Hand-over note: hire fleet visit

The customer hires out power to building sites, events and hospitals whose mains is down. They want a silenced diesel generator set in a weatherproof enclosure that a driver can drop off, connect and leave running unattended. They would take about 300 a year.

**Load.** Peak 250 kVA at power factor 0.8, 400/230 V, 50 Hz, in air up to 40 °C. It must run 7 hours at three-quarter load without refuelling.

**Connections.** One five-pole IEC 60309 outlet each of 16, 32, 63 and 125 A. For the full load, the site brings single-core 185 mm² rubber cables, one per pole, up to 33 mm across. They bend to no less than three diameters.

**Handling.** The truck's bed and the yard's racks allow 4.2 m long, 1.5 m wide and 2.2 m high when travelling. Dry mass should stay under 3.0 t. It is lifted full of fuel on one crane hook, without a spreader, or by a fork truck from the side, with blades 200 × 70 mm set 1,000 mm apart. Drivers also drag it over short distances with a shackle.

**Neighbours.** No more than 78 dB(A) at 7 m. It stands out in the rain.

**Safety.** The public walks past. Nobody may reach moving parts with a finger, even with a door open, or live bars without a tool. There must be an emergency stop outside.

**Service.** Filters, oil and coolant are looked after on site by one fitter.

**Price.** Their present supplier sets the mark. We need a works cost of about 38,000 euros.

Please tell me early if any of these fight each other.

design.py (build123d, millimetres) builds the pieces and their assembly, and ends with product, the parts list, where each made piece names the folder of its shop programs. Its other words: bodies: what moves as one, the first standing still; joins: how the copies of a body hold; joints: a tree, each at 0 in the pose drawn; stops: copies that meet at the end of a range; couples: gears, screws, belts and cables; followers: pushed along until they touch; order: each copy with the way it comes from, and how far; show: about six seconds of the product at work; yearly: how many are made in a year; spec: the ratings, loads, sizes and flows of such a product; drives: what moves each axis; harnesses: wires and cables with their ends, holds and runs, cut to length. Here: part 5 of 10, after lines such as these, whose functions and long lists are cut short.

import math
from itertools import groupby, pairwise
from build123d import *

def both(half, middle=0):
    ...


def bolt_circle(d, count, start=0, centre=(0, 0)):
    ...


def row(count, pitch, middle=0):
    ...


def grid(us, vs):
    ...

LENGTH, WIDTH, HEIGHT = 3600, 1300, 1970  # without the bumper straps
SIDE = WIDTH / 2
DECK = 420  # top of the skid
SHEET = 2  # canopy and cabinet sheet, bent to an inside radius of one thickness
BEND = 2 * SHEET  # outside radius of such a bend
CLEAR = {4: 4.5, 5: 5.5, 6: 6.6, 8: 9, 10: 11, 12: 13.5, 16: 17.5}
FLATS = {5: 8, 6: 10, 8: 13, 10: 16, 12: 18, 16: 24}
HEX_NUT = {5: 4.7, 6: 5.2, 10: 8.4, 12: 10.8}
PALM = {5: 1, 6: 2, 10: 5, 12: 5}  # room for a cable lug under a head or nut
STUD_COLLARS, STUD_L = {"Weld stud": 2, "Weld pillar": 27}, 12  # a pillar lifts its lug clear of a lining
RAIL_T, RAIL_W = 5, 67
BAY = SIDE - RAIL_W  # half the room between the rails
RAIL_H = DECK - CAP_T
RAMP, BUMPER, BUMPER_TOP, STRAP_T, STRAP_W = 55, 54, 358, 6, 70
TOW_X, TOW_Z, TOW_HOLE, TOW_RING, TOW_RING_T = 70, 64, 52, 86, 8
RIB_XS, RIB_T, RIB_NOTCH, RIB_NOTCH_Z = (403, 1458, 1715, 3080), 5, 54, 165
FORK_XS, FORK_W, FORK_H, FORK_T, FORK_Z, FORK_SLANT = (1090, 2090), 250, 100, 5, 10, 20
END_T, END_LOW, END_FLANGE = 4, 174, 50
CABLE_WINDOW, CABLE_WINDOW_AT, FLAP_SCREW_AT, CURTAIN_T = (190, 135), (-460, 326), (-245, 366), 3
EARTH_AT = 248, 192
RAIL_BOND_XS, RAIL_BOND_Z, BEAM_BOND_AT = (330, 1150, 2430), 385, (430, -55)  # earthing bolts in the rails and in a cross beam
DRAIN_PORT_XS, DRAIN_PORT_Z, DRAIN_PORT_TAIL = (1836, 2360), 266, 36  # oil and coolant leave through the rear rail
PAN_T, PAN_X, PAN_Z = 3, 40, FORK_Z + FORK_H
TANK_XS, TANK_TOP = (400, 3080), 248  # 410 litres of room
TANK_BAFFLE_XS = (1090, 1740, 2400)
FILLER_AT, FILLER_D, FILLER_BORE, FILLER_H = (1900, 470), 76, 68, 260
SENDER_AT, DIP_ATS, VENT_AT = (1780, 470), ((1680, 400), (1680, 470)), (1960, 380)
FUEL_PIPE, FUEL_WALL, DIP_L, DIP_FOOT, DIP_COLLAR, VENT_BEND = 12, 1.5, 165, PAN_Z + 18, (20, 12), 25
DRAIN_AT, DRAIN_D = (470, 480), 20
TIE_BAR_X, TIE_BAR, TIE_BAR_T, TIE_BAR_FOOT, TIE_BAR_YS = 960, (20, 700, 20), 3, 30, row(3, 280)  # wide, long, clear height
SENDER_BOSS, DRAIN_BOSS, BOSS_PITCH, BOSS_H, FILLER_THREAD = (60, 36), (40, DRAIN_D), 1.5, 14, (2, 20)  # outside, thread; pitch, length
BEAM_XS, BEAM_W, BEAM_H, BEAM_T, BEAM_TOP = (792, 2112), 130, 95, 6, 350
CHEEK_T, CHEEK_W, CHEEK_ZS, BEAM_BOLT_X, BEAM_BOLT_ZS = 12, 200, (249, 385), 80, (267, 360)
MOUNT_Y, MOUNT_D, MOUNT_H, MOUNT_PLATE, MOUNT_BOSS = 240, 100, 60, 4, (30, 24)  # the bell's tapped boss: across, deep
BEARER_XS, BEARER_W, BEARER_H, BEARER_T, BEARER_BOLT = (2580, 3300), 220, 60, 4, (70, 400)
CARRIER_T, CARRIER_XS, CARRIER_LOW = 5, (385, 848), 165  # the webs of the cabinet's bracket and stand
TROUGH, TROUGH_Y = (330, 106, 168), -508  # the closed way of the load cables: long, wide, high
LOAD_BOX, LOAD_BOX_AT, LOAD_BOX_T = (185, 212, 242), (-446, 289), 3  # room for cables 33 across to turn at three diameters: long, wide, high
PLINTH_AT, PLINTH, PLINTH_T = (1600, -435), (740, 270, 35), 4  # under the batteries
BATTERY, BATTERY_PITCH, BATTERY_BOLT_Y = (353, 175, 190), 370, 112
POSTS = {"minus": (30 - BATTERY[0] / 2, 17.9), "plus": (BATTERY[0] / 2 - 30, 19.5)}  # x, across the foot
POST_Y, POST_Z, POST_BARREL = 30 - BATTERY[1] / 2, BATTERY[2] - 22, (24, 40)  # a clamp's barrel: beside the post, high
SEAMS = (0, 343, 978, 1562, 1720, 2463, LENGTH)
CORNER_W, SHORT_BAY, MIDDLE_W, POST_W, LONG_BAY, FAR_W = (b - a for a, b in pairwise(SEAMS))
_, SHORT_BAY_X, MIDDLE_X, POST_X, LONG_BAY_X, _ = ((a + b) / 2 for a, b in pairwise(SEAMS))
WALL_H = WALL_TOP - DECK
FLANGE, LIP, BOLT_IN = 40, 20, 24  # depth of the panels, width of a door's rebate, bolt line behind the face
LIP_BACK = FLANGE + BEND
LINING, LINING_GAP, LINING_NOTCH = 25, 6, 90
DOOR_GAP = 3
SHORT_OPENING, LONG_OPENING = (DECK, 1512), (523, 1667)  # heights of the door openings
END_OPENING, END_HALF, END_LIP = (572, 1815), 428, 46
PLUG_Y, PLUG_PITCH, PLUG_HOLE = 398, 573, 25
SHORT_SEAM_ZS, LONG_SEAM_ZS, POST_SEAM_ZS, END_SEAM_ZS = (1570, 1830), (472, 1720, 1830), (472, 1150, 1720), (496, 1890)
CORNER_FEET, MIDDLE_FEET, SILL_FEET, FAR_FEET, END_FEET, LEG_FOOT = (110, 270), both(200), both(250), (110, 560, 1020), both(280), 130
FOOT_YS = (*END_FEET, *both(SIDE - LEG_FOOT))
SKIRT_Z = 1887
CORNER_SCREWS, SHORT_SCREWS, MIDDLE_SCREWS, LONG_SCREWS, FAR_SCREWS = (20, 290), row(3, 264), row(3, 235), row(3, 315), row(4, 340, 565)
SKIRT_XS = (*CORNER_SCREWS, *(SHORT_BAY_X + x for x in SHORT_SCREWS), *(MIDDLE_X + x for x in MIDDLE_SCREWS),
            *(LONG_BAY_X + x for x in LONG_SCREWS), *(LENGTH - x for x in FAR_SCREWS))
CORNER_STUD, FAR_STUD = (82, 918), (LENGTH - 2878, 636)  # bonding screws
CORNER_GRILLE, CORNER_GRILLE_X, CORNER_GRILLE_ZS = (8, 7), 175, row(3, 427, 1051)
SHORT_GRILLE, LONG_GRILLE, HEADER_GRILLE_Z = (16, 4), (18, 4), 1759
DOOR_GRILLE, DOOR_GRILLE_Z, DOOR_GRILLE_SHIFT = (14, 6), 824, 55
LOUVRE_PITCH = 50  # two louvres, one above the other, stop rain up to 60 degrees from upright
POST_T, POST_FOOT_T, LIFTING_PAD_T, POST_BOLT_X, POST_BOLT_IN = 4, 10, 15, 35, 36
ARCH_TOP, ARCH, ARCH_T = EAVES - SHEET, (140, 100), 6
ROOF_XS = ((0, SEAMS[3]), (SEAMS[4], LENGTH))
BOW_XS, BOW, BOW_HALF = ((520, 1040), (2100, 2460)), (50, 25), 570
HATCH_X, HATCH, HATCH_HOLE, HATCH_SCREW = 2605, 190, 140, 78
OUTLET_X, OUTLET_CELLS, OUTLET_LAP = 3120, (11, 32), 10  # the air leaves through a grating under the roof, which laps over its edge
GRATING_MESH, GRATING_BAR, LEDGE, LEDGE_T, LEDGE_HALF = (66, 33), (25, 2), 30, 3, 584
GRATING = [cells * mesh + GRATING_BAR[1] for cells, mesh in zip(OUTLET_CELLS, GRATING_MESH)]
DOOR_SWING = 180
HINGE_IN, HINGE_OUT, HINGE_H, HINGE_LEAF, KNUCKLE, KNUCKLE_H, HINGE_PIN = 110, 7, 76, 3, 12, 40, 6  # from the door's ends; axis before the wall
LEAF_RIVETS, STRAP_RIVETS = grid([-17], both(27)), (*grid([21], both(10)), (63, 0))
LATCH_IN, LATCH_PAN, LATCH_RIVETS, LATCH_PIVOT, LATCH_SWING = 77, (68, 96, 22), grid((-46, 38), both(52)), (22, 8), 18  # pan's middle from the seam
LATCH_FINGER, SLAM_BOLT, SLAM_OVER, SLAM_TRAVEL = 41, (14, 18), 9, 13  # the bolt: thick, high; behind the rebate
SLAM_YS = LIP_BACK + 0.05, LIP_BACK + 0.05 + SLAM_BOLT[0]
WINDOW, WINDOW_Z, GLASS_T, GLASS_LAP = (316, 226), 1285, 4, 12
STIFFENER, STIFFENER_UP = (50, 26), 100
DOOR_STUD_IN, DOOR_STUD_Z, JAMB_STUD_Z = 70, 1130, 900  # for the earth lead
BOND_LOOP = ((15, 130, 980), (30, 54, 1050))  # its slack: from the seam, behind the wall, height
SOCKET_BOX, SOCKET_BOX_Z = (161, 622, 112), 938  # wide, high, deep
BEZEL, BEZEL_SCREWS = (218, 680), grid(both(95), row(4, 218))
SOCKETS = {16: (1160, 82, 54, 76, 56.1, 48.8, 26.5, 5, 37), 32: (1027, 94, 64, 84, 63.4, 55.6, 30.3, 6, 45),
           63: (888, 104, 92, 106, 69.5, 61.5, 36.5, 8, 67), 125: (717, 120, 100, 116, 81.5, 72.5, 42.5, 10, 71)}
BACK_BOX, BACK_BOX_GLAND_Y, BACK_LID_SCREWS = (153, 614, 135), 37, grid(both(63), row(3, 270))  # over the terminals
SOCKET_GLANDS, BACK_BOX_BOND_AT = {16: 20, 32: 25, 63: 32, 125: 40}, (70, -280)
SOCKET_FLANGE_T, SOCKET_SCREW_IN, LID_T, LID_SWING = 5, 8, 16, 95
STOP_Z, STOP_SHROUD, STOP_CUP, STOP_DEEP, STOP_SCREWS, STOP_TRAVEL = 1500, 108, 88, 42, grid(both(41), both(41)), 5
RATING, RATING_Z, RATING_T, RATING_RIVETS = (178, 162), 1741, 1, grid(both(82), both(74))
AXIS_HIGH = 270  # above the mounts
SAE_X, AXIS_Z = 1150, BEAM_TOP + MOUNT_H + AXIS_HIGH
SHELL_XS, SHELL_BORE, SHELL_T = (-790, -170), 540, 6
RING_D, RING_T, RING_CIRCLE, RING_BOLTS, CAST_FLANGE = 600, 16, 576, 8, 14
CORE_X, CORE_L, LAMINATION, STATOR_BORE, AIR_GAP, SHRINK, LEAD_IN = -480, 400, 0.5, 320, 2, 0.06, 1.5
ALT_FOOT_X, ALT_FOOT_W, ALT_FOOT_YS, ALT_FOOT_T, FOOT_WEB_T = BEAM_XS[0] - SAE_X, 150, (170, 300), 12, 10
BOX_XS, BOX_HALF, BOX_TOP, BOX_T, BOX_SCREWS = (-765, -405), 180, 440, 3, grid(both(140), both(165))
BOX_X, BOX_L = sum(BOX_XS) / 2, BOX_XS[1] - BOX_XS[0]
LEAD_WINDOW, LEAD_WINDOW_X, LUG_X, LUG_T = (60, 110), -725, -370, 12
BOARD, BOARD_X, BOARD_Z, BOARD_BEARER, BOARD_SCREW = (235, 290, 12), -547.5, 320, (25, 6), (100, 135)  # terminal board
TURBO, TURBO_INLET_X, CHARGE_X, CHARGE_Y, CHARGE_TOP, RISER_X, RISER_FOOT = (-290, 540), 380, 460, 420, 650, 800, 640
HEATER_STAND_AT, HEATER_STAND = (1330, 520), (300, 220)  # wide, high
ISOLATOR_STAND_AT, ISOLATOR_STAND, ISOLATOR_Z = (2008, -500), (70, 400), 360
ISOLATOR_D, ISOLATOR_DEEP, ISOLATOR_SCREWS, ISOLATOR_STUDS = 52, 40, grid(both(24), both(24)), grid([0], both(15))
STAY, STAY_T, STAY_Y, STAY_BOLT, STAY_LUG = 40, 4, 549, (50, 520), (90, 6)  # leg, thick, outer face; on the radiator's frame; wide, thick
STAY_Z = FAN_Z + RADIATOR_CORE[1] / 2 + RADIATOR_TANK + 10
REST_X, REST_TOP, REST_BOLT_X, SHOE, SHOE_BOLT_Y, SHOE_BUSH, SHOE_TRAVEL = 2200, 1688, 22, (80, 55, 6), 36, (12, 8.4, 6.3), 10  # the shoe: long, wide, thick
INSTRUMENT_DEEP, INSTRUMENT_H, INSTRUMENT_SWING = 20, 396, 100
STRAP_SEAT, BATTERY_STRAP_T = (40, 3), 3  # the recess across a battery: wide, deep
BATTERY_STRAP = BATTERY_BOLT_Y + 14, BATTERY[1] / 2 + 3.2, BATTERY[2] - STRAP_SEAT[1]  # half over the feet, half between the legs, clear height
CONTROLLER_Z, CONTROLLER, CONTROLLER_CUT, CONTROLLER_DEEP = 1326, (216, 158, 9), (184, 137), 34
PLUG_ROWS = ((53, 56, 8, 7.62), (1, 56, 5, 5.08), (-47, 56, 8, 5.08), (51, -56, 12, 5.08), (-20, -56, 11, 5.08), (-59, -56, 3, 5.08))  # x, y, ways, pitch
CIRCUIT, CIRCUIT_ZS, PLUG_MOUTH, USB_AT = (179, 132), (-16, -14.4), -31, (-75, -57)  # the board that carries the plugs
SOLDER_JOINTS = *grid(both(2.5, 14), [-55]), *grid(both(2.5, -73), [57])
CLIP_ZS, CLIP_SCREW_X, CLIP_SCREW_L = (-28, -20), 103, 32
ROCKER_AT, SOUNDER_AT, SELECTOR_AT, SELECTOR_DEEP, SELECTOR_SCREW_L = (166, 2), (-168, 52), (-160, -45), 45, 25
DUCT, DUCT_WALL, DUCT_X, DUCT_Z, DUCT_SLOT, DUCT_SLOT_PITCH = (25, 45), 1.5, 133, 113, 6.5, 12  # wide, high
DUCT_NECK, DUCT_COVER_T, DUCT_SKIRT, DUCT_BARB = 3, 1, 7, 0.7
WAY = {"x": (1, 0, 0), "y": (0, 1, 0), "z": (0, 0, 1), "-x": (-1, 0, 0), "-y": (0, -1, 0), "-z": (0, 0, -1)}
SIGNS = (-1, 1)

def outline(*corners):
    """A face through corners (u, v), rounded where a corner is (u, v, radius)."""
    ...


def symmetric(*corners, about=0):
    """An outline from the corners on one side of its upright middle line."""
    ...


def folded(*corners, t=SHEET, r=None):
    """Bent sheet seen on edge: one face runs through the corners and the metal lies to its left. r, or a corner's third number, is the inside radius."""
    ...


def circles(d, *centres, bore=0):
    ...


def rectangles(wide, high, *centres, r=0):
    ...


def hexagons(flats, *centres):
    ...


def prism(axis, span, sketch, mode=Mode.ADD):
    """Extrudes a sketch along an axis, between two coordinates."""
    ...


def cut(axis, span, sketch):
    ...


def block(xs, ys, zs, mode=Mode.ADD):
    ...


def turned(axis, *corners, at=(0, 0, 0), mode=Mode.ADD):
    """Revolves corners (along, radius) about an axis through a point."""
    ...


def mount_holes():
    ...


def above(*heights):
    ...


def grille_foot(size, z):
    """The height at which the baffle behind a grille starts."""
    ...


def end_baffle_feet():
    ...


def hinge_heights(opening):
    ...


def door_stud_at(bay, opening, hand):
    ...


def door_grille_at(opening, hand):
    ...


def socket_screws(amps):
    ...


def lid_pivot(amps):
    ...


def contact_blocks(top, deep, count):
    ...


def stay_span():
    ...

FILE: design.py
def make_inner_hinge_leaf():
    """The origin lies on the pin, between the two knuckles"""
    with BuildPart() as part:
        prism("z", (-30, 0), outline((-2, 0), (2, 0), (2, 26), (5, 26), (5, 48), (2, 48), (-2, 28)))
        turned("z", (-30, 0), (-30, 4.5), (0, 4.5), (0, 2.5), (24, 2.5), (24, 0))
    return part.part


def make_inner_hinge_knuckle():
    with BuildPart() as part:
        prism("z", (0, 30), outline((0, 0), (4.5, 0), (5, 6), (5, 20), (2, 20)))
        prism("z", (0, 30), circles(9))
        cut("z", (0, 25), circles(5.1))
    return part.part


def make_cam_lock_body():
    with BuildPart() as part:
        turned("z", (4, 6.05), (4, 14, 1.5), (0, 14), (0, 11), (-21.9, 11), (-21.9, 6.05))
    return part.part


def make_cam_lock_tongue():
    back = -INSTRUMENT_DEEP - SHEET
    with BuildPart() as part:
        prism("z", (back, 4), circles(12))
        prism("z", (back - 3, back), rectangles(34, 16, (9, 0), r=6))
        block(both(1), both(6), (1, 4), Mode.SUBTRACT)
    return part.part


def make_controller():
    """The bezel seats on z = 0 and y points up."""
    (wide, high, front), (cut_w, cut_h) = CONTROLLER, CONTROLLER_CUT
    with BuildPart() as part:
        prism("z", (0, front), rectangles(wide, high, r=10))
        fillet(part.edges().group_by(Axis.Z)[-1], 3)
        prism("z", (-20, 0), rectangles(cut_w - 1, cut_h - 1, r=4))
        cut("z", (-20, CIRCUIT_ZS[1]), rectangles(*CIRCUIT, r=2))
        cut("z", (-20, CIRCUIT_ZS[0]), rectangles(cut_w, 98))  # seat of the back cover
        cut("z", (front - 1, front), rectangles(76, 36, (0, 27)))
        prism("z", (front, front + 1), circles(17, *grid(row(5, 36), [-52])))  # mode keys
        prism("z", (front, front + 1), circles(10, *bolt_circle(26, 4, 0, (-72, 27)), (-72, 27), *grid(both(74), [-20])))  # menu and transfer keys
    return part.part


def make_controller_circuit():
    with BuildPart() as part:
        prism("z", CIRCUIT_ZS, rectangles(*CIRCUIT, r=2))
        prism("z", (CIRCUIT_ZS[0] - 1.2, CIRCUIT_ZS[0]), circles(2.4, *SOLDER_JOINTS))
    return part.part


def make_controller_cover():
    """Closes the back between the two rows of plugs."""
    half, back = CONTROLLER_CUT[0] / 2 - 0.5, -CONTROLLER_DEEP
    with BuildPart() as part:
        prism("x", both(half), symmetric((49, CIRCUIT_ZS[0]), (49, back, 6)))
        cut("x", both(half - 2), symmetric((47, CIRCUIT_ZS[0]), (47, back + 2, 4)))
        cut("z", (back, back + 5), rectangles(6, 8, *grid(both(half), both(31))))  # windows of the catches
        cut("z", (back, back + 0.6), circles(8, bore=2))  # recess of the gate
    return part.part


def make_controller_usb():  # USB type B socket
    floor = CIRCUIT_ZS[0]
    with BuildPart() as part:
        prism("z", (floor - 14, floor), rectangles(12, 11, r=0.6))
        cut("z", (floor - 14, floor - 5), symmetric((4.25, 3.9), (4.25, -2.3), (2.7, -3.9)))
        prism("z", (floor - 13.5, floor - 5), rectangles(5.6, 3.2))
    return part.part


def make_controller_display():
    with BuildPart() as part:
        prism("z", (CONTROLLER[2] - 1, CONTROLLER[2]), rectangles(76, 36, (0, 27)))
    return part.part


def make_controller_plugs():
    with BuildPart() as part:
        for x, y, ways, pitch in PLUG_ROWS:
            out = math.copysign(1, y)
            block(both(ways * pitch / 2 + 0.5, x), (y - 6.5 * out, y + 9 * out), (PLUG_MOUTH, CIRCUIT_ZS[0]))
            cut("z", (PLUG_MOUTH, PLUG_MOUTH + 6), rectangles(3.2, 4, *grid(row(ways, pitch, x), [y])))
            cut("y", (y + 5 * out, y + 9 * out), circles(3.6, *grid(row(ways, pitch, x), [PLUG_MOUTH + 4])))  # terminal screws
    return part.part


def make_controller_clip():
    """Hooks on the controller's side; its screw bears on the back of the door."""
    side = CONTROLLER_CUT[0] / 2 - 0.5
    with BuildPart() as part:
        prism("z", CLIP_ZS, outline((side, -9), (CLIP_SCREW_X + 5, -9, 5), (CLIP_SCREW_X + 5, 9, 5), (side, 9)))
        cut("z", CLIP_ZS, circles(4, (CLIP_SCREW_X, 0)))
    return part.part


def make_rocker_housing():
    with BuildPart() as part:
        prism("z", (0, 2), rectangles(14, 33, r=1))
        block(both(5.4), both(14.9), (-20, 0))
        prism("x", both(2.5), symmetric((14.8, -SHEET), (15.5, -SHEET - 0.3), (14.8, -10)))  # snap wedges
        block(both(4.6), both(13), (-7, 2), Mode.SUBTRACT)
        prism("x", both(5), circles(2, (0, 0)))
        prism("z", (-29, -20), rectangles(6.3, 0.8, *grid([0], row(3, 10.5))))
    return part.part


def make_rocker():
    with BuildPart() as part:
        prism("x", both(4.5), outline((-11.5, -2.5), (11.5, -2.5), (11, 6.5), (0, 3.5), (-11.5, 2.5)))
        cut("x", both(4.5), circles(2.1))
    return part.part


def make_sounder():  # 22 mm device
    with BuildPart() as part:
        turned("z", (12, 0), (12, 14.5, 3), (0, 14.5), (0, 11), (-16, 11), (-16, 10), (-50, 10), (-50, 0))
        cut("z", (-50, -46), circles(6, *grid([0], both(5))))
    return part.part


def make_selector_head():  # 22 mm device
    with BuildPart() as part:
        turned("z", (2, 0), (2, 11.6), (11, 11.6), (11, 14.75, 1.5), (0, 14.75), (0, 11), (-16, 11), (-16, 0))
    return part.part


def make_selector_handle():
    with BuildPart() as part:
        prism("z", (2, 11.5), circles(23))
        prism("z", (11.5, 26), rectangles(8, 26, r=3.5))
    return part.part


def make_selector_contacts():
    with BuildPart() as part:
        add(contact_blocks(-16, SELECTOR_DEEP, 1))
        prism("z", (-SELECTOR_DEEP - 3, -SELECTOR_DEEP), rectangles(9.7, 2.5, *grid([0], both(6))))  # ribs between the terminals
        for slot in ((4, 0.8), (0.8, 4)):  # crosses of the terminal screws
            cut("z", (2 - SELECTOR_DEEP, 3.5 - SELECTOR_DEEP), rectangles(*slot, *grid([0], both(14))))
        cut("z", (-SELECTOR_DEEP, SELECTOR_SCREW_L - SELECTOR_DEEP), circles(3))  # for the screw that holds the block
    return part.part


def duct_rim():
    """The outline over which the cover snaps, upward."""
    half, skirt = DUCT[0] / 2 - DUCT_COVER_T, DUCT[1] - DUCT_SKIRT
    return (half, skirt), (half - DUCT_BARB, skirt + 1), (half, skirt + 2), (half, DUCT[1] - DUCT_COVER_T)


def make_wire_duct(span, side=0, gaps=()):
    """Slotted duct; it runs along x and stands on z = 0. Fingers are broken out of one side where a bundle leaves."""
    (wide, high), long = DUCT, span[1] - span[0]
    half, slots = wide / 2 - 0.5, row(2 * int(long / DUCT_SLOT_PITCH / 2) - 1, DUCT_SLOT_PITCH)
    with BuildPart() as part:
        prism("x", both(long / 2), symmetric((half, 0), (half, high - DUCT_SKIRT - 1), *duct_rim()))
        block(both(long), both(half - DUCT_WALL), (DUCT_WALL, high), Mode.SUBTRACT)
        cut("y", both(wide), rectangles(DUCT_SLOT, high - 20, *grid(slots, [high / 2]), r=3))
        cut("y", both(wide), rectangles(DUCT_NECK, high, *grid(slots, [high])))
        for x in gaps:
            near = [slot for slot in slots if abs(slot - x + sum(span) / 2) <= wide / 2 + DUCT_SLOT]
            block((near[0] - DUCT_SLOT / 2 - 1, near[-1] + DUCT_SLOT / 2 + 1), (0, side * wide), (7, high), Mode.SUBTRACT)
    return part.part


def make_duct_cover(span):
    (wide, high), along = DUCT, both((span[1] - span[0]) / 2)
    with BuildPart() as part:
        prism("x", along, symmetric((wide / 2, high - DUCT_SKIRT), (wide / 2, high, 1.5)))
        cut("x", along, symmetric(*duct_rim()))
    return part.part


def battery_post(d, **how):
    turned("z", (0, 0), (0, d / 2), (17, d / 2 - 17 / 18), (17, 0), **how)


def make_battery():
    long, wide, high = BATTERY
    with BuildPart() as part:
        prism("z", (0, high), rectangles(long, wide, r=8))
        block(both(STRAP_SEAT[0] / 2 + 0.1), both(wide / 2), (high - STRAP_SEAT[1], high), Mode.SUBTRACT)
        for x, d in POSTS.values():
            block(both(30, x), both(30, POST_Y), (POST_Z, high), Mode.SUBTRACT)
            battery_post(d, at=(x, POST_Y, POST_Z))
    return part.part


def make_post_clamp(pole):  # post clamp
    with BuildPart() as part:
        prism("z", (2, 16), circles(30))
        prism("z", (2, 16), rectangles(14, 50))
        prism("z", (2, POST_BARREL[1]), circles(18, (0, -POST_BARREL[0])))
        block(both(1), (0, 25), (2, 16), Mode.SUBTRACT)
        prism("x", both(15), circles(6, (19, 9)))  # pinch bolt
        for span in ((-11, -7), (7, 12)):
            prism("x", span, hexagons(10, (19, 9)))
        battery_post(POSTS[pole][1], mode=Mode.SUBTRACT)
    return part.part


def make_isolator_body():
    with BuildPart() as part:
        prism("z", (0, 5), rectangles(62, 62, r=7))
        prism("z", (-ISOLATOR_DEEP, 12), circles(ISOLATOR_D))
        prism("z", (-ISOLATOR_DEEP - 20, -ISOLATOR_DEEP), circles(10, *ISOLATOR_STUDS))
        prism("z", both(4, -ISOLATOR_DEEP - PALM[10] - 4), hexagons(FLATS[10], *ISOLATOR_STUDS))
        cut("z", (-10, 12), circles(14.1))
        cut("z", (0, 5), circles(CLEAR[4], *ISOLATOR_SCREWS))
    return part.part


def make_isolator_handle():
    with BuildPart() as part:
        turned("z", (-10, 0), (-10, 7), (12.5, 7), (12.5, 18), (18, 18, 2), (18, 0))
        prism("z", (16, 36), rectangles(12, 56, r=5))
    return part.part


def make_battery_strap():
    toe, half, high = BATTERY_STRAP
    with BuildPart() as part:
        prism("x", both(STRAP_SEAT[0] / 2), folded((-toe, 0), (-half, 0), (-half, high), (half, high), (half, 0), (toe, 0), t=BATTERY_STRAP_T))
        cut("z", (0, BATTERY_STRAP_T), circles(CLEAR[8], *grid([0], both(BATTERY_BOLT_Y))))
    return part.part


# ================================================================ where the copies sit, what joins them, and in which order

PLACES, BODIES, JOINS, JOINTS, STOPS, FOLLOWERS = {}, {}, [], [], [], []
DOOR_BONDS = {}  # where the earth leads of the doors end, and where their slack lies
JAMB_BONDS = {}  # and those from the corner panels to the skid


def place(piece, *locations):
    """Adds copies of a piece and gives their names."""
    known = PLACES.setdefault(piece, [])
    known.extend(locations)
    return [f"{piece}-{k + 1}" for k in range(len(known) - len(locations), len(known))]


def where(copy):
    piece, _, number = copy.rpartition("-")
    return PLACES[piece][int(number) - 1]


def facing(way, *points, frame=Location()):
    """Places whose z axis points the given way."""
    return [frame * Location(Plane(point, z_dir=WAY.get(way, way))) for point in points]


def spot(frame, *point):
    return [round(v, 3) for v in (frame * Pos(*point)).position]


def heading(frame, way):
    return [round(v, 5) + 0 for v in (frame * Pos(*WAY.get(way, way))).position - frame.position]


def join(how, pieces, others):
    """Joins each of the pieces to each of the others."""
    JOINS.extend([a, b, how] for a in pieces for b in others)


def moves(name, pieces, on, frame, way, span=None, type="hinge", **more):
    """Makes the pieces a body, on a joint of the same name at the frame's origin."""
    BODIES[name] = pieces
    JOINTS.append({"name": name, "type": type, "on": on, "moves": name, "at": spot(frame, 0, 0, 0), "axis": heading(frame, way), **({"range": span} if span else {}), **more})


def put(names, way=None, travel=0, **more):
    return [{"put": names, **({"from": list(WAY[way] if isinstance(way, str) else way), "travel": travel} if way else {}), **more}]


def fit(names, travel, *then):
    """Steps that bring each copy in along its own z axis, one step a direction; then: further moves on the way out."""
    ways = {}
    for name in names:
        ways.setdefault(tuple(heading(where(name), "z")), []).append(name)
    return [{"put": alike, "path": [[travel * v for v in way], *map(list, then)]} for way, alike in ways.items()]


def fit_ring(names, travel, spread):
    """Steps for a ring of fasteners, each of which comes from outside the ring."""
    middle = sum((where(name).position for name in names), Vector()) / len(names)
    return [step for name in names for step in fit([name], travel, [round(v, 1) for v in (where(name).position - middle).normalized() * spread])]


def group(name, steps, way=None, travel=0, **more):
    """Builds a group aside and puts it in."""
    return [{"group": name, "steps": steps}, *put(["@" + name], way, travel, **more)]


def set_glands(size, seats, wall, *then, away=()):
    """Cable glands on the outside of a wall with their locknuts behind it: their names and steps. then: the nuts' way out; away: the glands'."""
    glands = place(f"Gland M{size}", *seats)
    return glands, fit(glands, 15, *away) + fit(place(f"Gland nut M{size}", *[seat * Pos(0, 0, -wall) * Rot(X=180) for seat in seats]), 15, *then)


def plug_glands(size, glands):
    """Shuts the glands that wait for the site's cables, and gives the steps."""
    plugs = place(f"Gland plug M{size}", *map(where, glands))
    for plug, gland in zip(plugs, glands):
        join("press", [plug], [gland])
    return fit(plugs, 30)


def clinch(d, seats, sheet):
    nuts = place(f"Clinch nut M{d}", *seats)
    join("press", nuts, sheet)
    return nuts


def weld_stud(seat, plate, *way_out, piece="Weld stud"):
    """An earthing stud on a plate: its nut, and the steps."""
    stud, nut = place(piece, seat), place("Flange nut M6", seat * Pos(0, 0, STUD_COLLARS[piece] + PALM[6]))
    join("weld", stud, plate)
    return nut[0], fit(stud, 3, *way_out) + fit(nut, 12, *way_out)


def copies(shape, piece):
    return [location * shape for location in PLACES[piece]]


# ---------------------------------------------------------------- skid: MAG welded, then powder coated


def lay_rail(name, s):
    """One side of the skid, welded up on the bench."""
    out = (0, s, 0)
    web = place(f"{name} rail", Pos(0, s * SIDE, 0))
    ribs = place("Rail rib", *[Pos(x, s * SIDE, 0) * Rot(Z=90 + 90 * s) for x in RIB_XS])
    rings = place("Towing ring", *facing(out, *[(x, s * (BAY + RAIL_T), TOW_Z) for x in (TOW_X, LENGTH - TOW_X)]))
    pad = place("Lifting pad", Pos(POST_X, s * SIDE, RAIL_H) * Rot(Z=90 + 90 * s))
    cap = place(f"{name} rail cap", Pos(0, s * SIDE, DECK))
    join("weld", ribs + rings + pad + cap, web)
    return web, put(web) + put(ribs + rings + pad, out, 100) + put(cap, "z", 160)


front_rail, front_rail_steps = lay_rail("Front", -1)
rear_rail, rear_rail_steps = lay_rail("Rear", 1)
rails = front_rail + rear_rail
fork_tubes = place("Fork tube", *[Pos(x, 0, FORK_Z + FORK_H / 2) for x in FORK_XS])
floor_pan = place("Floor pan", Pos(LENGTH / 2, 0, PAN_Z))
tank_baffles = place("Tank baffle", *[Pos(x, 0, PAN_Z + PAN_T) for x in TANK_BAFFLE_XS])
drain_boss = place("Drain boss", *facing("-z", (*DRAIN_AT, PAN_Z)))
tank_top = place("Tank top", Pos(TANK_XS[0], 0, TANK_TOP))
dip_pipes, dip_collars = (place(piece, *[Pos(*at, z) for at in DIP_ATS]) for piece, z in (("Dip pipe", DIP_FOOT), ("Dip collar", TANK_TOP)))
tank_fittings = (place("Filler neck", Pos(*FILLER_AT, TANK_TOP)) + place("Sender boss", Pos(*SENDER_AT, TANK_TOP))
                 + dip_collars + place("Tank vent", Pos(*VENT_AT, TANK_TOP))
                 + place("Battery plinth", Pos(*PLINTH_AT, TANK_TOP + PLINTH[2]))
                 + place("Heater stand", Pos(*HEATER_STAND_AT, TANK_TOP)) + place("Isolator stand", Pos(*ISOLATOR_STAND_AT, TANK_TOP))
                 + place("Tie bar", Pos(TIE_BAR_X, 0, TANK_TOP)))
end_plates = place("Cable end plate", Pos(0, 0, DECK)) + place("Far end plate", Pos(LENGTH, 0, DECK) * Rot(Z=180))
straps = place("Bumper strap", *[Pos(x, s * (SIDE - STRAP_W / 2), 0) * Rot(Z=turn) for x, turn in ((0, 0), (LENGTH, 180)) for s in SIGNS])
bearers = place("Bearer", *[Pos(x, 0, DECK) for x in BEARER_XS])
bearer_steps = [step for bearer in bearers for step in group(bearer.lower(), put([bearer]) + fit(
    clinch(10, facing("-z", *[(x, y, -BEARER_T) for x, y in grid(*map(both, BEARER_BOLT))], frame=where(bearer)), [bearer]), 70), "z", 100)]
cabinet_bracket, cabinet_stand = (place(piece, Pos(x, 0, DECK)) for piece, x in zip(("Cabinet bracket", "Cabinet stand"), CARRIER_XS))
trough = place("Cable trough", Pos(CARRIER_XS[0] + CARRIER_T, TROUGH_Y, DECK - 1 - TROUGH[2]))
trough_side = place("Trough side", where(*trough))
join("weld", trough_side, trough)
load_plate_at = Location(Plane((CARRIER_XS[0] - LOAD_BOX[0], *LOAD_BOX_AT), x_dir=WAY["-y"], z_dir=WAY["-x"]))
cable_box, cable_box_sides = place("Cable box", load_plate_at), place("Cable box side", *[load_plate_at * Pos(u, 0, 0) for u in both((LOAD_BOX[1] - LOAD_BOX_T) / 2)])
join("weld", cable_box_sides, cable_box)
join("weld", front_rail + trough + cable_box, cabinet_bracket)
join("weld", cabinet_stand, ["Cross beam-1"])
join("weld", fork_tubes + floor_pan + tank_top + end_plates + bearers, rails)
join("weld", tank_baffles + drain_boss + tank_top, floor_pan)
join("weld", tank_fittings, tank_top)
for dip_pipe, dip_collar in zip(dip_pipes, dip_collars):
    join("weld", [dip_pipe], [dip_collar])
for k, strap in enumerate(straps):
    join("weld", [strap], [rails[k % 2], end_plates[k // 2]])

tank_closures = (place("Filler cap", Pos(*FILLER_AT, TANK_TOP + FILLER_H)) + place("Fuel sender", Pos(*SENDER_AT, TANK_TOP + BOSS_H))
                 + place("Drain plug", *facing("-z", (*DRAIN_AT, PAN_Z - BOSS_H))))
cable_curtain = place("Cable curtain", Pos(END_T, *CABLE_WINDOW_AT))
join("glue", cable_curtain, end_plates[:1])
bonding_screw = place("Button screw M6", *facing("-x", (0, *FLAP_SCREW_AT)))
bonding_nut = place("Flange nut M6", *facing("x", (END_T, *FLAP_SCREW_AT)))


def on_earth_stud(out):
    return EARTH_AT[0], -BAY - RAIL_T - out, EARTH_AT[1]


earth_stud = place("Earth stud", *facing("y", on_earth_stud(-RAIL_T - HEX_NUT[12] - PALM[12])))  # the main earth lead lies between its head and the inner nut
earth_steps = (group("earth stud", put(earth_stud) + put(place("Nut M12", *facing("y", on_earth_stud(-RAIL_T))), "-y", 70), "y", 80)
               + fit(place("Nut M12", *facing("-y", on_earth_stud(0))), 90)
               + fit(place("Washer M12", *facing("-y", on_earth_stud(HEX_NUT[12]))), 90) + put(place("Earth lug", Pos(on_earth_stud(HEX_NUT[12] + 2.5))), "-y", 90)
               + fit(place("Earth washer", *facing("-y", on_earth_stud(HEX_NUT[12] + 6.5))), 90) + fit(place("Nut M12", *facing("-y", on_earth_stud(HEX_NUT[12] + 9.5))), 90))

rail_bonds = {(x, s): place("Flange bolt M6x12", *facing((0, -s, 0), (x, s * (BAY - PALM[6]), RAIL_BOND_Z)))[0] for s in SIGNS for x in RAIL_BOND_XS[::2 if s > 0 else 1]}
drain_ports = place("Drain port", *facing("y", *[(x, BAY + RAIL_T, DRAIN_PORT_Z) for x in DRAIN_PORT_XS]))
beam_bond_at = facing("x", (BEAM_XS[0] + BEAM_W / 2, BEAM_BOND_AT[0], BEAM_TOP + BEAM_BOND_AT[1]))[0]


def lay_cross_beam(name, x):
    """A beam with its two rubber mounts, bolted through both rails."""
    beam = place("Cross beam", Pos(x, 0, BEAM_TOP))
    cheeks = place("Beam cheek", *[Pos(x, y, BEAM_TOP) for y in both(BAY - CHEEK_T / 2)])
    join("weld", cheeks, beam)
    steps = put(beam) + put(cheeks[:1], "-y", 30) + put(cheeks[1:], "y", 30)
    if x == BEAM_XS[0]:
        steps += fit(clinch(10, [beam_bond_at * Pos(0, 0, -BEAM_T) * Rot(X=180)], beam), 20, (0, 0, -70))
    steps += fit(clinch(10, facing("-z", *[(x + u, y, BEAM_TOP - BEAM_T) for u, y in mount_holes()]), beam), 110)
    for y in both(MOUNT_Y):
        mount = place("Mount plate", Pos(x, y, BEAM_TOP)) + place("Mount bell", Pos(x, y, BEAM_TOP + MOUNT_H) * Rot(X=180)) + place("Mount rubber", Pos(x, y, BEAM_TOP))
        steps += put(mount, "z", 100)
    steps += fit(place("Terminal bolt M10x25", *[Pos(x + u, y, BEAM_TOP + MOUNT_PLATE) for u, y in mount_holes()]), 70)
    holes = grid(both(BEAM_BOLT_X, x), BEAM_BOLT_ZS)
    bolts = place("Bolt M12x25", *[at for s in SIGNS for at in facing((0, s, 0), *[(u, s * (BAY + RAIL_T), z) for u, z in holes])])
    return group(name, steps, "z", 250) + fit(bolts, 28, (0, 0, -110))


SKID_STEPS = (group("front rail", front_rail_steps) + put(fork_tubes, "y", 100) + put(floor_pan, "z", 350) + group("rear rail", rear_rail_steps, "y", 100)
              + put(tank_baffles, "z", 350) + fit(drain_boss, 120) + put(tank_top, "z", 350) + put(tank_fittings, "z", 350) + put(dip_pipes, "z", 350)
              + put(end_plates, "z", 300) + put(straps[:2], "-x", 130) + put(straps[2:], "x", 130) + bearer_steps
              + put(cabinet_bracket, "z", 250) + group("trough", put(trough) + put(trough_side, "z", 180), path=[[40, 0, 0], [0, 0, 200]])
              + fit(tank_closures, 320) + put(cable_curtain, "x", 80) + fit(bonding_screw, 80) + fit(bonding_nut, 60) + earth_steps + fit([*rail_bonds.values(), *drain_ports], 110)
              + group("cable box", put(cable_box) + put(cable_box_sides, "x", 200), "y", 260)
              + lay_cross_beam("alternator beam", BEAM_XS[0]) + lay_cross_beam("engine beam", BEAM_XS[1]) + put(cabinet_stand, "z", 100))


# ---------------------------------------------------------------- canopy: baffles are stitch welded, linings glued, panels bolted


def side_wall(s, x, z=DECK):
    """On the front (s = -1) or rear wall: x to the right as seen from outside, y inward."""
    return Pos(x, s * SIDE, z) * Rot(Z=90 + 90 * s)


def end_wall(s):
    return Pos(LENGTH / 2 + s * LENGTH / 2, 0, DECK) * Rot(Z=90 * s)


def behind(frame, hand=1):
    """Where a lining lies on the inside of a panel; hand -1 turns it over."""
    return frame * Pos(0, SHEET + LINING / 2, 0) * Rot(Z=90 - 90 * hand)


def dress(panel, frame, screws=(), baffles=(), linings=(), nuts=(), seams=()):
    """Bench work on a panel: its baffles, the clinch nuts for the roof and for the seams at (u, height), its lining."""
    inward = heading(frame, "y")
    nuts = (place("Clinch nut M6", *nuts, *facing("y", *[(x, SHEET, SKIRT_Z - DECK) for x in screws], frame=frame))
            + place("Clinch nut M8", *[at * Pos(0, 0, SHEET) for u, z in seams for at in facing((-u, 0, 0), (u, BOLT_IN, z - DECK), frame=frame)]))
    join("weld", baffles, panel)
    join("press", nuts, panel)
    join("glue", linings, panel)
    return put(panel) + (put(baffles, inward, 60) if baffles else []) + fit(nuts, 50) + (put(linings, inward, 160) if linings else [])


def seam(frame, u, zs, hand):
    """Bolts through two flanges that meet at u, with their heads on the side that hand names."""
    bolts = place("Flange bolt M8x16", *facing((hand, 0, 0), *[(u + hand * SHEET, BOLT_IN, z) for z in above(*zs)], frame=frame))
    return fit(bolts, 24, heading(frame, (0, 50, 0)))


def bolt_down(frame, us, *then):
    """Bolts through a panel's foot into the skid; then: their way out along the wall's own axes."""
    return fit(place("Flange bolt M8x16", *[frame * Pos(u, BOLT_IN, SHEET) for u in us]), 24, *[heading(frame, move) for move in then or [(0, 50, 0)]])


def lay_corner(piece, s, x, hand, feet, screws, stud):
    frame = side_wall(s, x)
    panel = place(piece, frame)
    if x == 0:
        baffles = place("Corner baffle", *[frame * Pos(hand * CORNER_GRILLE_X, SHEET, grille_foot(CORNER_GRILLE, z)) for z in above(*CORNER_GRILLE_ZS)])
        linings = []
    else:
        baffles, linings = [], place("Discharge lining", behind(frame, hand))
    cover_nuts = facing((hand, 0, 0), *[(hand * LIP_BACK, SIDE - PLUG_Y, z) for z in row(3, PLUG_PITCH, sum(END_OPENING) / 2 - DECK)], frame=frame)
    leg_lining = place("Corner lining", frame * Pos(hand * (SHEET + LINING / 2), 0, 0) * Rot(Z=90))
    join("glue", leg_lining, panel)
    screw = place("Button screw M6", *facing("-y", (hand * stud[0], 0, stud[1] - DECK), frame=frame))
    nut = place("Flange nut M6", *facing("y", (hand * stud[0], SHEET, stud[1] - DECK), frame=frame))
    steps = dress(panel, frame, [hand * u for u in screws], baffles, linings, cover_nuts) + put(leg_lining, "z", 1550) + fit(screw, 30) + fit(nut, 30)
    return group(piece.lower(), steps, (0, s, 0), 320) + bolt_down(frame, [hand * u for u in feet], (0, 200 if baffles else 50, 0))


def lay_side(name, s):
    hand, out = -s, (0, s, 0)  # hand: which way x runs along this wall
    short, middle, long = (side_wall(s, x) for x in (SHORT_BAY_X, MIDDLE_X, LONG_BAY_X))
    louvres = [Pos(0, SHEET, grille_foot(SHORT_GRILLE, HEADER_GRILLE_Z) - DECK + rise) for rise in (0, LOUVRE_PITCH)]
    panel, foam = ("Socket panel", "Socket panel lining") if s < 0 else ("Rear middle panel", "Rear middle lining")
    panel = place(panel, middle)
    bench = dress(panel, middle, MIDDLE_SCREWS, linings=place(foam, behind(middle, hand)))
    if s < 0:  # for the sockets and the stop button
        nuts = (place("Clinch nut M6", *facing("y", *[(u, SHEET, SOCKET_BOX_Z - DECK + v) for u, v in BEZEL_SCREWS], frame=middle))
                + place("Clinch nut M4", *facing("y", *[(u, SHEET, STOP_Z - DECK + v) for u, v in STOP_SCREWS], frame=middle)))
        join("press", nuts, panel)
        bench += fit(nuts, 50)
    steps = group(f"{name.lower()} middle panel", bench, out, 100) + bolt_down(middle, MIDDLE_FEET) + seam(middle, hand * MIDDLE_W / 2, POST_SEAM_ZS, -hand)
    far_seam = grid([hand * LONG_BAY / 2], LONG_SEAM_ZS)
    steps += group(f"{name.lower()} sill", dress(place("Sill", long), long, seams=far_seam[:1]), out, 100) + bolt_down(long, SILL_FEET)
    steps += group(f"{name.lower()} long header", dress(place("Long header", long), long, LONG_SCREWS, place("Long louvre", *[long * at for at in louvres]), seams=far_seam[1:]), out, 100)
    steps += group(f"{name.lower()} short header", dress(place("Short header", short), short, SHORT_SCREWS, place("Short louvre", *[short * at for at in louvres]),
                                                         place("Header lining", behind(short)), seams=grid(both(SHORT_BAY / 2), SHORT_SEAM_ZS)), out, 100)
    steps += lay_corner(f"{name} intake corner", s, 0, hand, CORNER_FEET, CORNER_SCREWS, CORNER_STUD)
    steps += lay_corner(f"{name} discharge panel", s, LENGTH, -hand, FAR_FEET, FAR_SCREWS, FAR_STUD)
    for end in SIGNS:
        steps += seam(short, end * SHORT_BAY / 2, SHORT_SEAM_ZS, end)
    return steps + seam(long, -hand * LONG_BAY / 2, LONG_SEAM_ZS[:2], hand) + seam(long, hand * LONG_BAY / 2, LONG_SEAM_ZS, hand)


def lay_end(name, s):
    """An end wall's sill and header, and apart from them its cover."""
    frame, out = end_wall(s), (s, 0, 0)
    low, high = (grid(both(END_HALF), [z]) for z in END_SEAM_ZS)
    roof_nuts = facing("-z", *[(u, BOLT_IN, HEIGHT - DECK - BEND) for u in END_FEET], frame=frame)
    steps = group(f"{name.lower()} end sill", dress(place("End sill", frame), frame, seams=low), out, 100)
    steps += group(f"{name.lower()} end header", dress(place("End header", frame), frame, nuts=roof_nuts, seams=high), out, 100)
    for end in SIGNS:
        steps += bolt_down(frame, [u for u in FOOT_YS if u * end > 0], (0, 50, 0), (-200 * end, 0, 0)) + seam(frame, end * END_HALF, END_SEAM_ZS, end)
    baffles = place("End baffle", *[frame * Pos(0, SHEET, z) for z in end_baffle_feet()]) if s < 0 else []
    holes = grid(both(PLUG_Y), row(3, PLUG_PITCH, sum(END_OPENING) / 2 - DECK))
    cover = place(f"{name} cover", frame)
    bolts = place("Flange bolt M6x12", *facing("-y", *[(u, FLANGE, z) for u, z in holes], frame=frame))
    plugs = place("Hole plug", *facing("-y", *[(u, 0, z) for u, z in holes], frame=frame))
    join("snap", plugs, cover)
    return steps, group(f"{name.lower()} cover", dress(cover, frame, baffles=baffles, linings=place(f"{name} cover lining", behind(frame))), out, 220) + fit(bolts, 120) + fit(plugs, 70)


def lay_roof(name, k, linings):
    start, end = ROOF_XS[k]
    sheet = place(f"{name} roof", Pos(start, 0, HEIGHT))
    bows = place("Roof bow", *[Pos(x, 0, HEIGHT - SHEET) for x in BOW_XS[k]])
    join("weld", bows, sheet)  # spot welds
    join("glue", linings, sheet)
    steps = put(sheet) + put(bows, "-z", 120) + put(linings, "-z", 120)
    if start < OUTLET_X < end:
        grating = place("Outlet grating", Pos(OUTLET_X, 0, HEIGHT - SHEET))
        ledges = place("Outlet ledge", *[where(*grating) * Rot(Z=turn) * Pos(GRATING[0] / 2 + LEDGE_T + 1, 0, 0) for turn in (0, 180)])
        join("weld", ledges, sheet + grating)
        steps += put(grating, "-z", 120) + put(ledges, "-z", 120)
    if start < HATCH_X < end:
        holes = grid(both(HATCH_SCREW, HATCH_X), both(HATCH_SCREW))
        nuts = place("Clinch nut M6", *facing("-z", *[(x, y, HEIGHT - SHEET) for x, y in holes]))
        join("press", nuts, sheet)
        steps += fit(nuts, 120) + put(place("Coolant hatch", Pos(HATCH_X, 0, HEIGHT)), "z", 20) + fit(place("Button screw M6", *[Pos(x, y, HEIGHT + SHEET) for x, y in holes]), 30)
    screws = place("Button screw M6", *[at for s in SIGNS for at in facing((0, s, 0), *[(x, s * (SIDE + SHEET), SKIRT_Z) for x in SKIRT_XS if start < x < end])],
                   *[Pos(x, y, HEIGHT) for x, y in grid((BOLT_IN, LENGTH - BOLT_IN), END_FEET) if start < x < end])
    return group(f"{name.lower()} roof", steps, "z", 150) + fit(screws, 30)


posts = place("Post", *[side_wall(s, POST_X) for s in SIGNS])
post_feet = place("Post foot", *[side_wall(s, POST_X) for s in SIGNS])
door_stops = place("Door stop", *[Pos(SEAMS[4], s * (SIDE - LIP_BACK + SHEET), sum(LONG_OPENING) / 2) * Rot(X=90 + 90 * s) for s in SIGNS])
lifting_beam = place("Lifting beam", Pos(POST_X, 0, ARCH_TOP - ARCH[1] / 2))
lifting_eye = place("Lifting eye", Pos(POST_X, 0, ARCH_TOP))
gutter = place("Roof gutter", Pos(POST_X, 0, ARCH_TOP))
for post, foot, stop in zip(posts, post_feet, door_stops):
    join("weld", [foot, stop, *lifting_beam], [post])
stay_lugs = place("Stay lug", *[Pos(POST_X, y, STAY_Z - STAY / 2) for y in both(STAY_Y + STAY_LUG[1] / 2)])
join("weld", lifting_eye + gutter + stay_lugs, lifting_beam)
post_bolt_steps = [step for s in SIGNS for step in fit(place("Bolt M16x35", *[side_wall(s, POST_X) * Pos(u, POST_BOLT_IN, POST_FOOT_T) for u in both(POST_BOLT_X)]), 60, (0, -60 * s, 0), (-150, 0, 0))]
arch_steps = (put(lifting_beam) + put(posts[:1], "-y", 100) + put(posts[1:], "y", 100) + put(post_feet, "-z", 30) + put(door_stops, "x", 30)
              + put(lifting_eye, "z", 30) + put(gutter, "z", 130) + put(stay_lugs, "-z", 30))

stays = place("Radiator stay", *[Pos(POST_X + stay_span() / 2, s * STAY_Y, STAY_Z) * Rot(Z=90 - 90 * s) for s in SIGNS])
pipe_rest, shoe_bolt_at = place("Pipe rest", Pos(REST_X, 0, STAY_Z + STAY_T)), Pos(REST_X + REST_BOLT_X, TURBO[0] + SHOE_BOLT_Y, REST_TOP)
stay_steps = ([step for stay, s in zip(stays, SIGNS) for step in put([stay], path=[[0, 0, 60], [110, 0, 0], [0, 200 * s, 0]])]
              + fit(place("Flange bolt M8x16", *[Pos(POST_X + stay_span(), y, STAY_Z + STAY_T) for y in both(STAY_BOLT[1])],
                          *[facing((0, -s, 0), (POST_X, s * (STAY_Y - STAY_T), STAY_Z - STAY / 2))[0] for s in SIGNS]), 45)
              + group("pipe rest", put(pipe_rest) + fit(clinch(8, [shoe_bolt_at * Pos(0, 0, -STAY_T) * Rot(X=180)], pipe_rest), 20), "-y", 1200)
              + fit(place("Flange bolt M8x20", *[Pos(REST_X - REST_BOLT_X, y, STAY_Z + 2 * STAY_T) for y in both(STAY_BOLT[1])]), 60)
              + fit(place("Flange nut M8", *facing("-z", *[(REST_X - REST_BOLT_X, y, STAY_Z) for y in both(STAY_BOLT[1])])), 50)
              + fit(place("Shoe bush", shoe_bolt_at), 10, (0, 100, 0)) + fit(place("Flange bolt M8x20", shoe_bolt_at * Pos(0, 0, SHOE_BUSH[2])), 22, (0, 100, 0)))

intake_end, intake_cover = lay_end("Intake", -1)
discharge_end, discharge_cover = lay_end("Discharge", 1)
walls = lay_side("Front", -1) + lay_side("Rear", 1) + intake_end + discharge_end
WALL_STEPS = group("lifting arch", arch_steps, "z", 1600) + post_bolt_steps + stay_steps + walls
ROOF_STEPS = (lay_roof("Intake", 0, place("Intake roof lining", *[Pos(x, 0, HEIGHT - SHEET) for x in row(3, 515, 780)]))
              + lay_roof("Discharge", 1, place("Engine roof lining", *[Pos(x, 0, HEIGHT - SHEET) for x in row(2, 360, 2100)]))
              + intake_cover + discharge_cover)


# ---------------------------------------------------------------- doors, sockets and stop button


def hang_door(piece, s, x, bay, opening, hand, foam, jambs):
    """Builds a door on the bench and rivets its hinges to the wall."""
    name, frame, out, inward = piece.lower(), side_wall(s, x, sum(opening) / 2), (0, s, 0), (0, -s, 0)
    handed = frame * Rot(Y=90 - 90 * hand)  # x points from the hinges to the latch
    hinges = [handed * Pos(DOOR_GAP / 2 - bay / 2, 0, z) for z in hinge_heights(opening)]
    latch = handed * Pos(bay / 2 - LATCH_IN, 0, 0)
    seal = place("Long door seal" if bay == LONG_BAY else "Short door seal", frame)
    leaf, foam = place(piece, frame), place(foam, behind(frame, hand))
    if piece == "Control door":
        inside = place("Window pane", frame * Pos(0, SHEET, WINDOW_Z - sum(opening) / 2))
        join("glue", inside, leaf)
    else:
        u, v = door_grille_at(opening, hand)
        inside = place("Door baffle", frame * Pos(u, SHEET, grille_foot(DOOR_GRILLE, v))) + place("Door stiffener", frame * Pos(0, SHEET, STIFFENER_UP) * Rot(X=90))
        join("weld", inside, leaf)
    u, v = door_stud_at(bay, opening, hand)
    stud_nut, stud_steps = weld_stud(*facing("y", (u, SHEET, v), frame=frame), leaf, (0, -40 * s, 0), piece="Weld pillar")
    jamb_nut, jamb_steps = weld_stud(*facing("y", (hand * (LIP / 2 - bay / 2), LIP_BACK, JAMB_STUD_Z - sum(opening) / 2), frame=frame), jambs[:1],
                                     [26 * v for v in heading(handed, "x")], (0, 120 * s, 0))
    DOOR_BONDS[piece] = jamb_nut, stud_nut, *[spot(frame, hand * (u - bay / 2), v, z - sum(opening) / 2) for u, v, z in BOND_LOOP]
    JAMB_BONDS[jambs[0].rpartition("-")[0]] = jamb_nut, rail_bonds[RAIL_BOND_XS[0 if bay == SHORT_BAY else -1], s]
    join("glue", foam, leaf)
    join("glue", seal, jambs)
    leaves, straps = place("Hinge leaf", *hinges), place("Hinge strap", *hinges)
    pan, lock, paddle, bolt = (place(f"Latch {part}", latch) for part in ("pan", "lock", "paddle", "bolt"))
    rivets = place("Rivet 5", *[at for hinge in hinges for at in facing("-y", *[(u, -HINGE_LEAF, v) for u, v in STRAP_RIVETS], frame=hinge)],
                   *facing("-y", *[(u, -3, v) for u, v in LATCH_RIVETS], frame=latch))
    wall_rivets = place("Rivet 5", *[at for hinge in hinges for at in facing("-y", *[(u, -HINGE_LEAF, v) for u, v in LEAF_RIVETS], frame=hinge)])
    join("stake", rivets, leaf)
    join("stake", wall_rivets, jambs[:1])
    moves(name, leaf + foam + inside + [step["put"][0] for step in stud_steps] + straps + pan + lock + rivets, "frame",
          hinges[0] * Pos(0, -HINGE_OUT, 0), "-z", [0, DOOR_SWING], after={f"{name} latch": LATCH_SWING})
    moves(f"{name} latch", paddle, name, latch * Pos(*LATCH_PIVOT), "z", [0, LATCH_SWING], holds_by=pan + paddle)
    moves(f"{name} bolt", bolt, name, latch * Pos(LATCH_PIVOT[0], sum(SLAM_YS) / 2), "-x", [0, SLAM_TRAVEL], type="slide")
    FOLLOWERS.append({"joint": f"{name} bolt", "between": bolt + paddle, "toward": -1})
    STOPS.append({"joint": name, "at": DOOR_SWING, "between": [straps[0], leaves[0]]})
    aside = [32 * v for v in heading(handed, "-x")]
    steps = (put(leaf) + put(inside, inward, 60) + stud_steps + put(pan + lock + paddle + bolt, path=[[0, 30 * s, 0], aside, [0, 40 * s, 0]])
             + put(leaves + straps, out, 30) + fit(rivets, 30) + put(foam, inward, 120))
    hooked = {"at": spot(handed, bay / 2 - LIP, 0, 0), "axis": heading(handed, "z"), "angle": 5}  # the bolt goes behind the rebate first
    return jamb_steps + put(seal, out, 60) + group(name, steps, turn=hooked, path=[heading(handed, (-12, 0, 0)), [0, 200 * s, 0]]) + fit(wall_rivets, 30)


def door_steps(s, short_door, short_foam, name):
    k = (s + 3) // 2
    return (hang_door(short_door, s, SHORT_BAY_X, SHORT_BAY, SHORT_OPENING, -s, short_foam, [f"{name} intake corner-1", f"Short header-{k}"])
            + hang_door(f"{name} engine door", s, LONG_BAY_X, LONG_BAY, LONG_OPENING, s, "Engine door lining", [f"{name} discharge panel-1", f"Long header-{k}", f"Sill-{k}"]))


DOOR_STEPS = door_steps(-1, "Control door", "Control door lining", "Front") + door_steps(1, "Alternator door", "Alternator door lining", "Rear")

bezel_at = side_wall(-1, MIDDLE_X, SOCKET_BOX_Z)
socket_box, socket_bezel = place("Socket box", bezel_at * Pos(0, SOCKET_BOX[2], 0) * Rot(Z=180)), place("Socket bezel", bezel_at)
back_box_at = bezel_at * Pos(0, SOCKET_BOX[2] + BACK_BOX[2], 0) * Rot(Z=180)
back_box = place("Socket back box", back_box_at)
join("weld", socket_bezel + back_box, socket_box)
box_bond_at = facing("x", (BACK_BOX[0] / 2, *BACK_BOX_BOND_AT), frame=back_box_at)[0]
box_bond = place("Flange bolt M6x12", box_bond_at * Pos(0, 0, PALM[6]))
socket_steps = (put(socket_bezel) + put(socket_box, "y", 20)
                + group("back box", put(back_box) + fit(clinch(6, [box_bond_at * Pos(0, 0, -SHEET) * Rot(X=180)], back_box), 10, (0, -90, 0)), "y", 20))
back_box_glands, back_box_steps, OVER_THE_WALL = {}, [], (0, 0, WALL_H)
for amps, (z, *_) in SOCKETS.items():
    seat = Pos(MIDDLE_X, SOCKET_BOX[2] - SHEET - SIDE, z) * Rot(X=90)
    outlet, lid, ring = (place(f"{piece} {amps} A", seat) for piece in ("Socket", "Socket lid", "Lid ring"))
    moves(f"lid {amps} A", lid + ring, "frame", seat * Pos(0, *lid_pivot(amps)), "-x", [0, LID_SWING], holds_by=outlet + lid)
    socket_steps += put(outlet + lid + ring, "-y", 180) + fit_ring(place("Button screw M4", *[seat * Pos(u, v, SOCKET_FLANGE_T) for u, v in socket_screws(amps)]), 20, 6)
    back_box_glands[amps], steps = set_glands(SOCKET_GLANDS[amps], facing("x", (BACK_BOX[0] / 2, BACK_BOX_GLAND_Y, z - SOCKET_BOX_Z), frame=back_box_at), SHEET,
                                              (50, 0, 0), (0, 70, 0), (-200, 0, 0), (0, -70, 0), OVER_THE_WALL, away=[(-60, 0, 0), OVER_THE_WALL])
    back_box_steps += steps
back_box_steps += (put(place("Back box lid", back_box_at), path=[[0, 20, 0], list(OVER_THE_WALL)])
                   + fit(place("Button screw M4", *facing("-y", *[(u, -SHEET, v) for u, v in BACK_LID_SCREWS], frame=back_box_at)), 20, OVER_THE_WALL))
bezel_screws = place("Button screw M6", *facing("-y", *[(u, -SHEET, v) for u, v in BEZEL_SCREWS], frame=bezel_at))

shroud_at = side_wall(-1, MIDDLE_X, STOP_Z) * Rot(X=90)
stop_at = shroud_at * Pos(0, 0, -STOP_DEEP)
stop_body, stop_head = place("Stop body", stop_at), place("Stop head", stop_at)
moves("emergency stop", stop_head, "frame", stop_at, "-z", [0, STOP_TRAVEL], type="slide", holds_by=stop_body + stop_head)
stop_steps = (put(place("Stop shroud", shroud_at)) + put(place("Stop legend", stop_at), "-y", 70) + put(stop_body + stop_head, "-y", 70)
              + put(place("Stop nut", stop_at), "y", 30) + put(place("Stop contacts", stop_at), "y", 30))
rating_at = side_wall(-1, MIDDLE_X, RATING_Z)
rating_rivets = place("Rivet 3", *facing("-y", *[(u, -RATING_T, v) for u, v in RATING_RIVETS], frame=rating_at))
join("stake", rating_rivets, ["Socket panel-1"])
FITTING_STEPS = (group("sockets", socket_steps, "-y", 300) + fit(bezel_screws, 30) + fit(box_bond, 60, OVER_THE_WALL) + back_box_steps
                 + group("stop button", stop_steps, "-y", 120) + fit(place("Button screw M4", *[shroud_at * Pos(u, v, 4) for u, v in STOP_SCREWS]), 30)
                 + put(place("Rating plate", rating_at), "-y", 20) + fit(rating_rivets, 20))


# ---------------------------------------------------------------- alternator

SET = Pos(SAE_X, 0, AXIS_Z)  # the crank axis at the engine's housing face


def on_axis(x, turn=0):
    return SET * Pos(x, 0, 0) * Rot(X=turn)


def round_axis(way, x, *circle):
    return facing(way, *[(x, y, z) for y, z in bolt_circle(*circle)], frame=SET)


shell = place("Alternator shell", SET)
shell_rings = place("Shell ring", on_axis(SHELL_XS[0] + RING_T / 2), on_axis(SHELL_XS[1] - RING_T / 2))
alternator_feet = place("Alternator foot", *[on_axis(ALT_FOOT_X) * Rot(Z=turn) * Pos(0, MOUNT_Y, -AXIS_HIGH) for turn in (0, 180)])
foot_webs = place("Foot web", *[on_axis(ALT_FOOT_X) * Rot(Z=turn) * Pos(x, 0, 0) for turn in (0, 180) for x in both(ALT_FOOT_W / 2 - 18)])
box_at = on_axis(BOX_X)
box_ends = place("Terminal box end", on_axis(BOX_XS[0] + 2 * BOX_T), on_axis(BOX_XS[1] - 2 * BOX_T))
box_sides = place("Terminal box side", box_at) + place("Terminal box cable side", box_at * Rot(Z=180))
board_bearers = place("Board bearer", *[box_at * Pos(0, y, BOARD_Z - BOARD_BEARER[1] / 2) for y in both(BOARD_SCREW[1])])
alternator_lug = place("Alternator lug", on_axis(LUG_X))
stator_core, stator_winding = place("Stator core", on_axis(CORE_X)), place("Stator winding", on_axis(CORE_X))
join("weld", shell_rings + foot_webs + box_ends + alternator_lug, shell)
join("weld", foot_webs[:2], alternator_feet[:1])
join("weld", foot_webs[2:], alternator_feet[1:])
join("weld", box_sides + board_bearers, box_ends)
join("press", stator_core, shell)
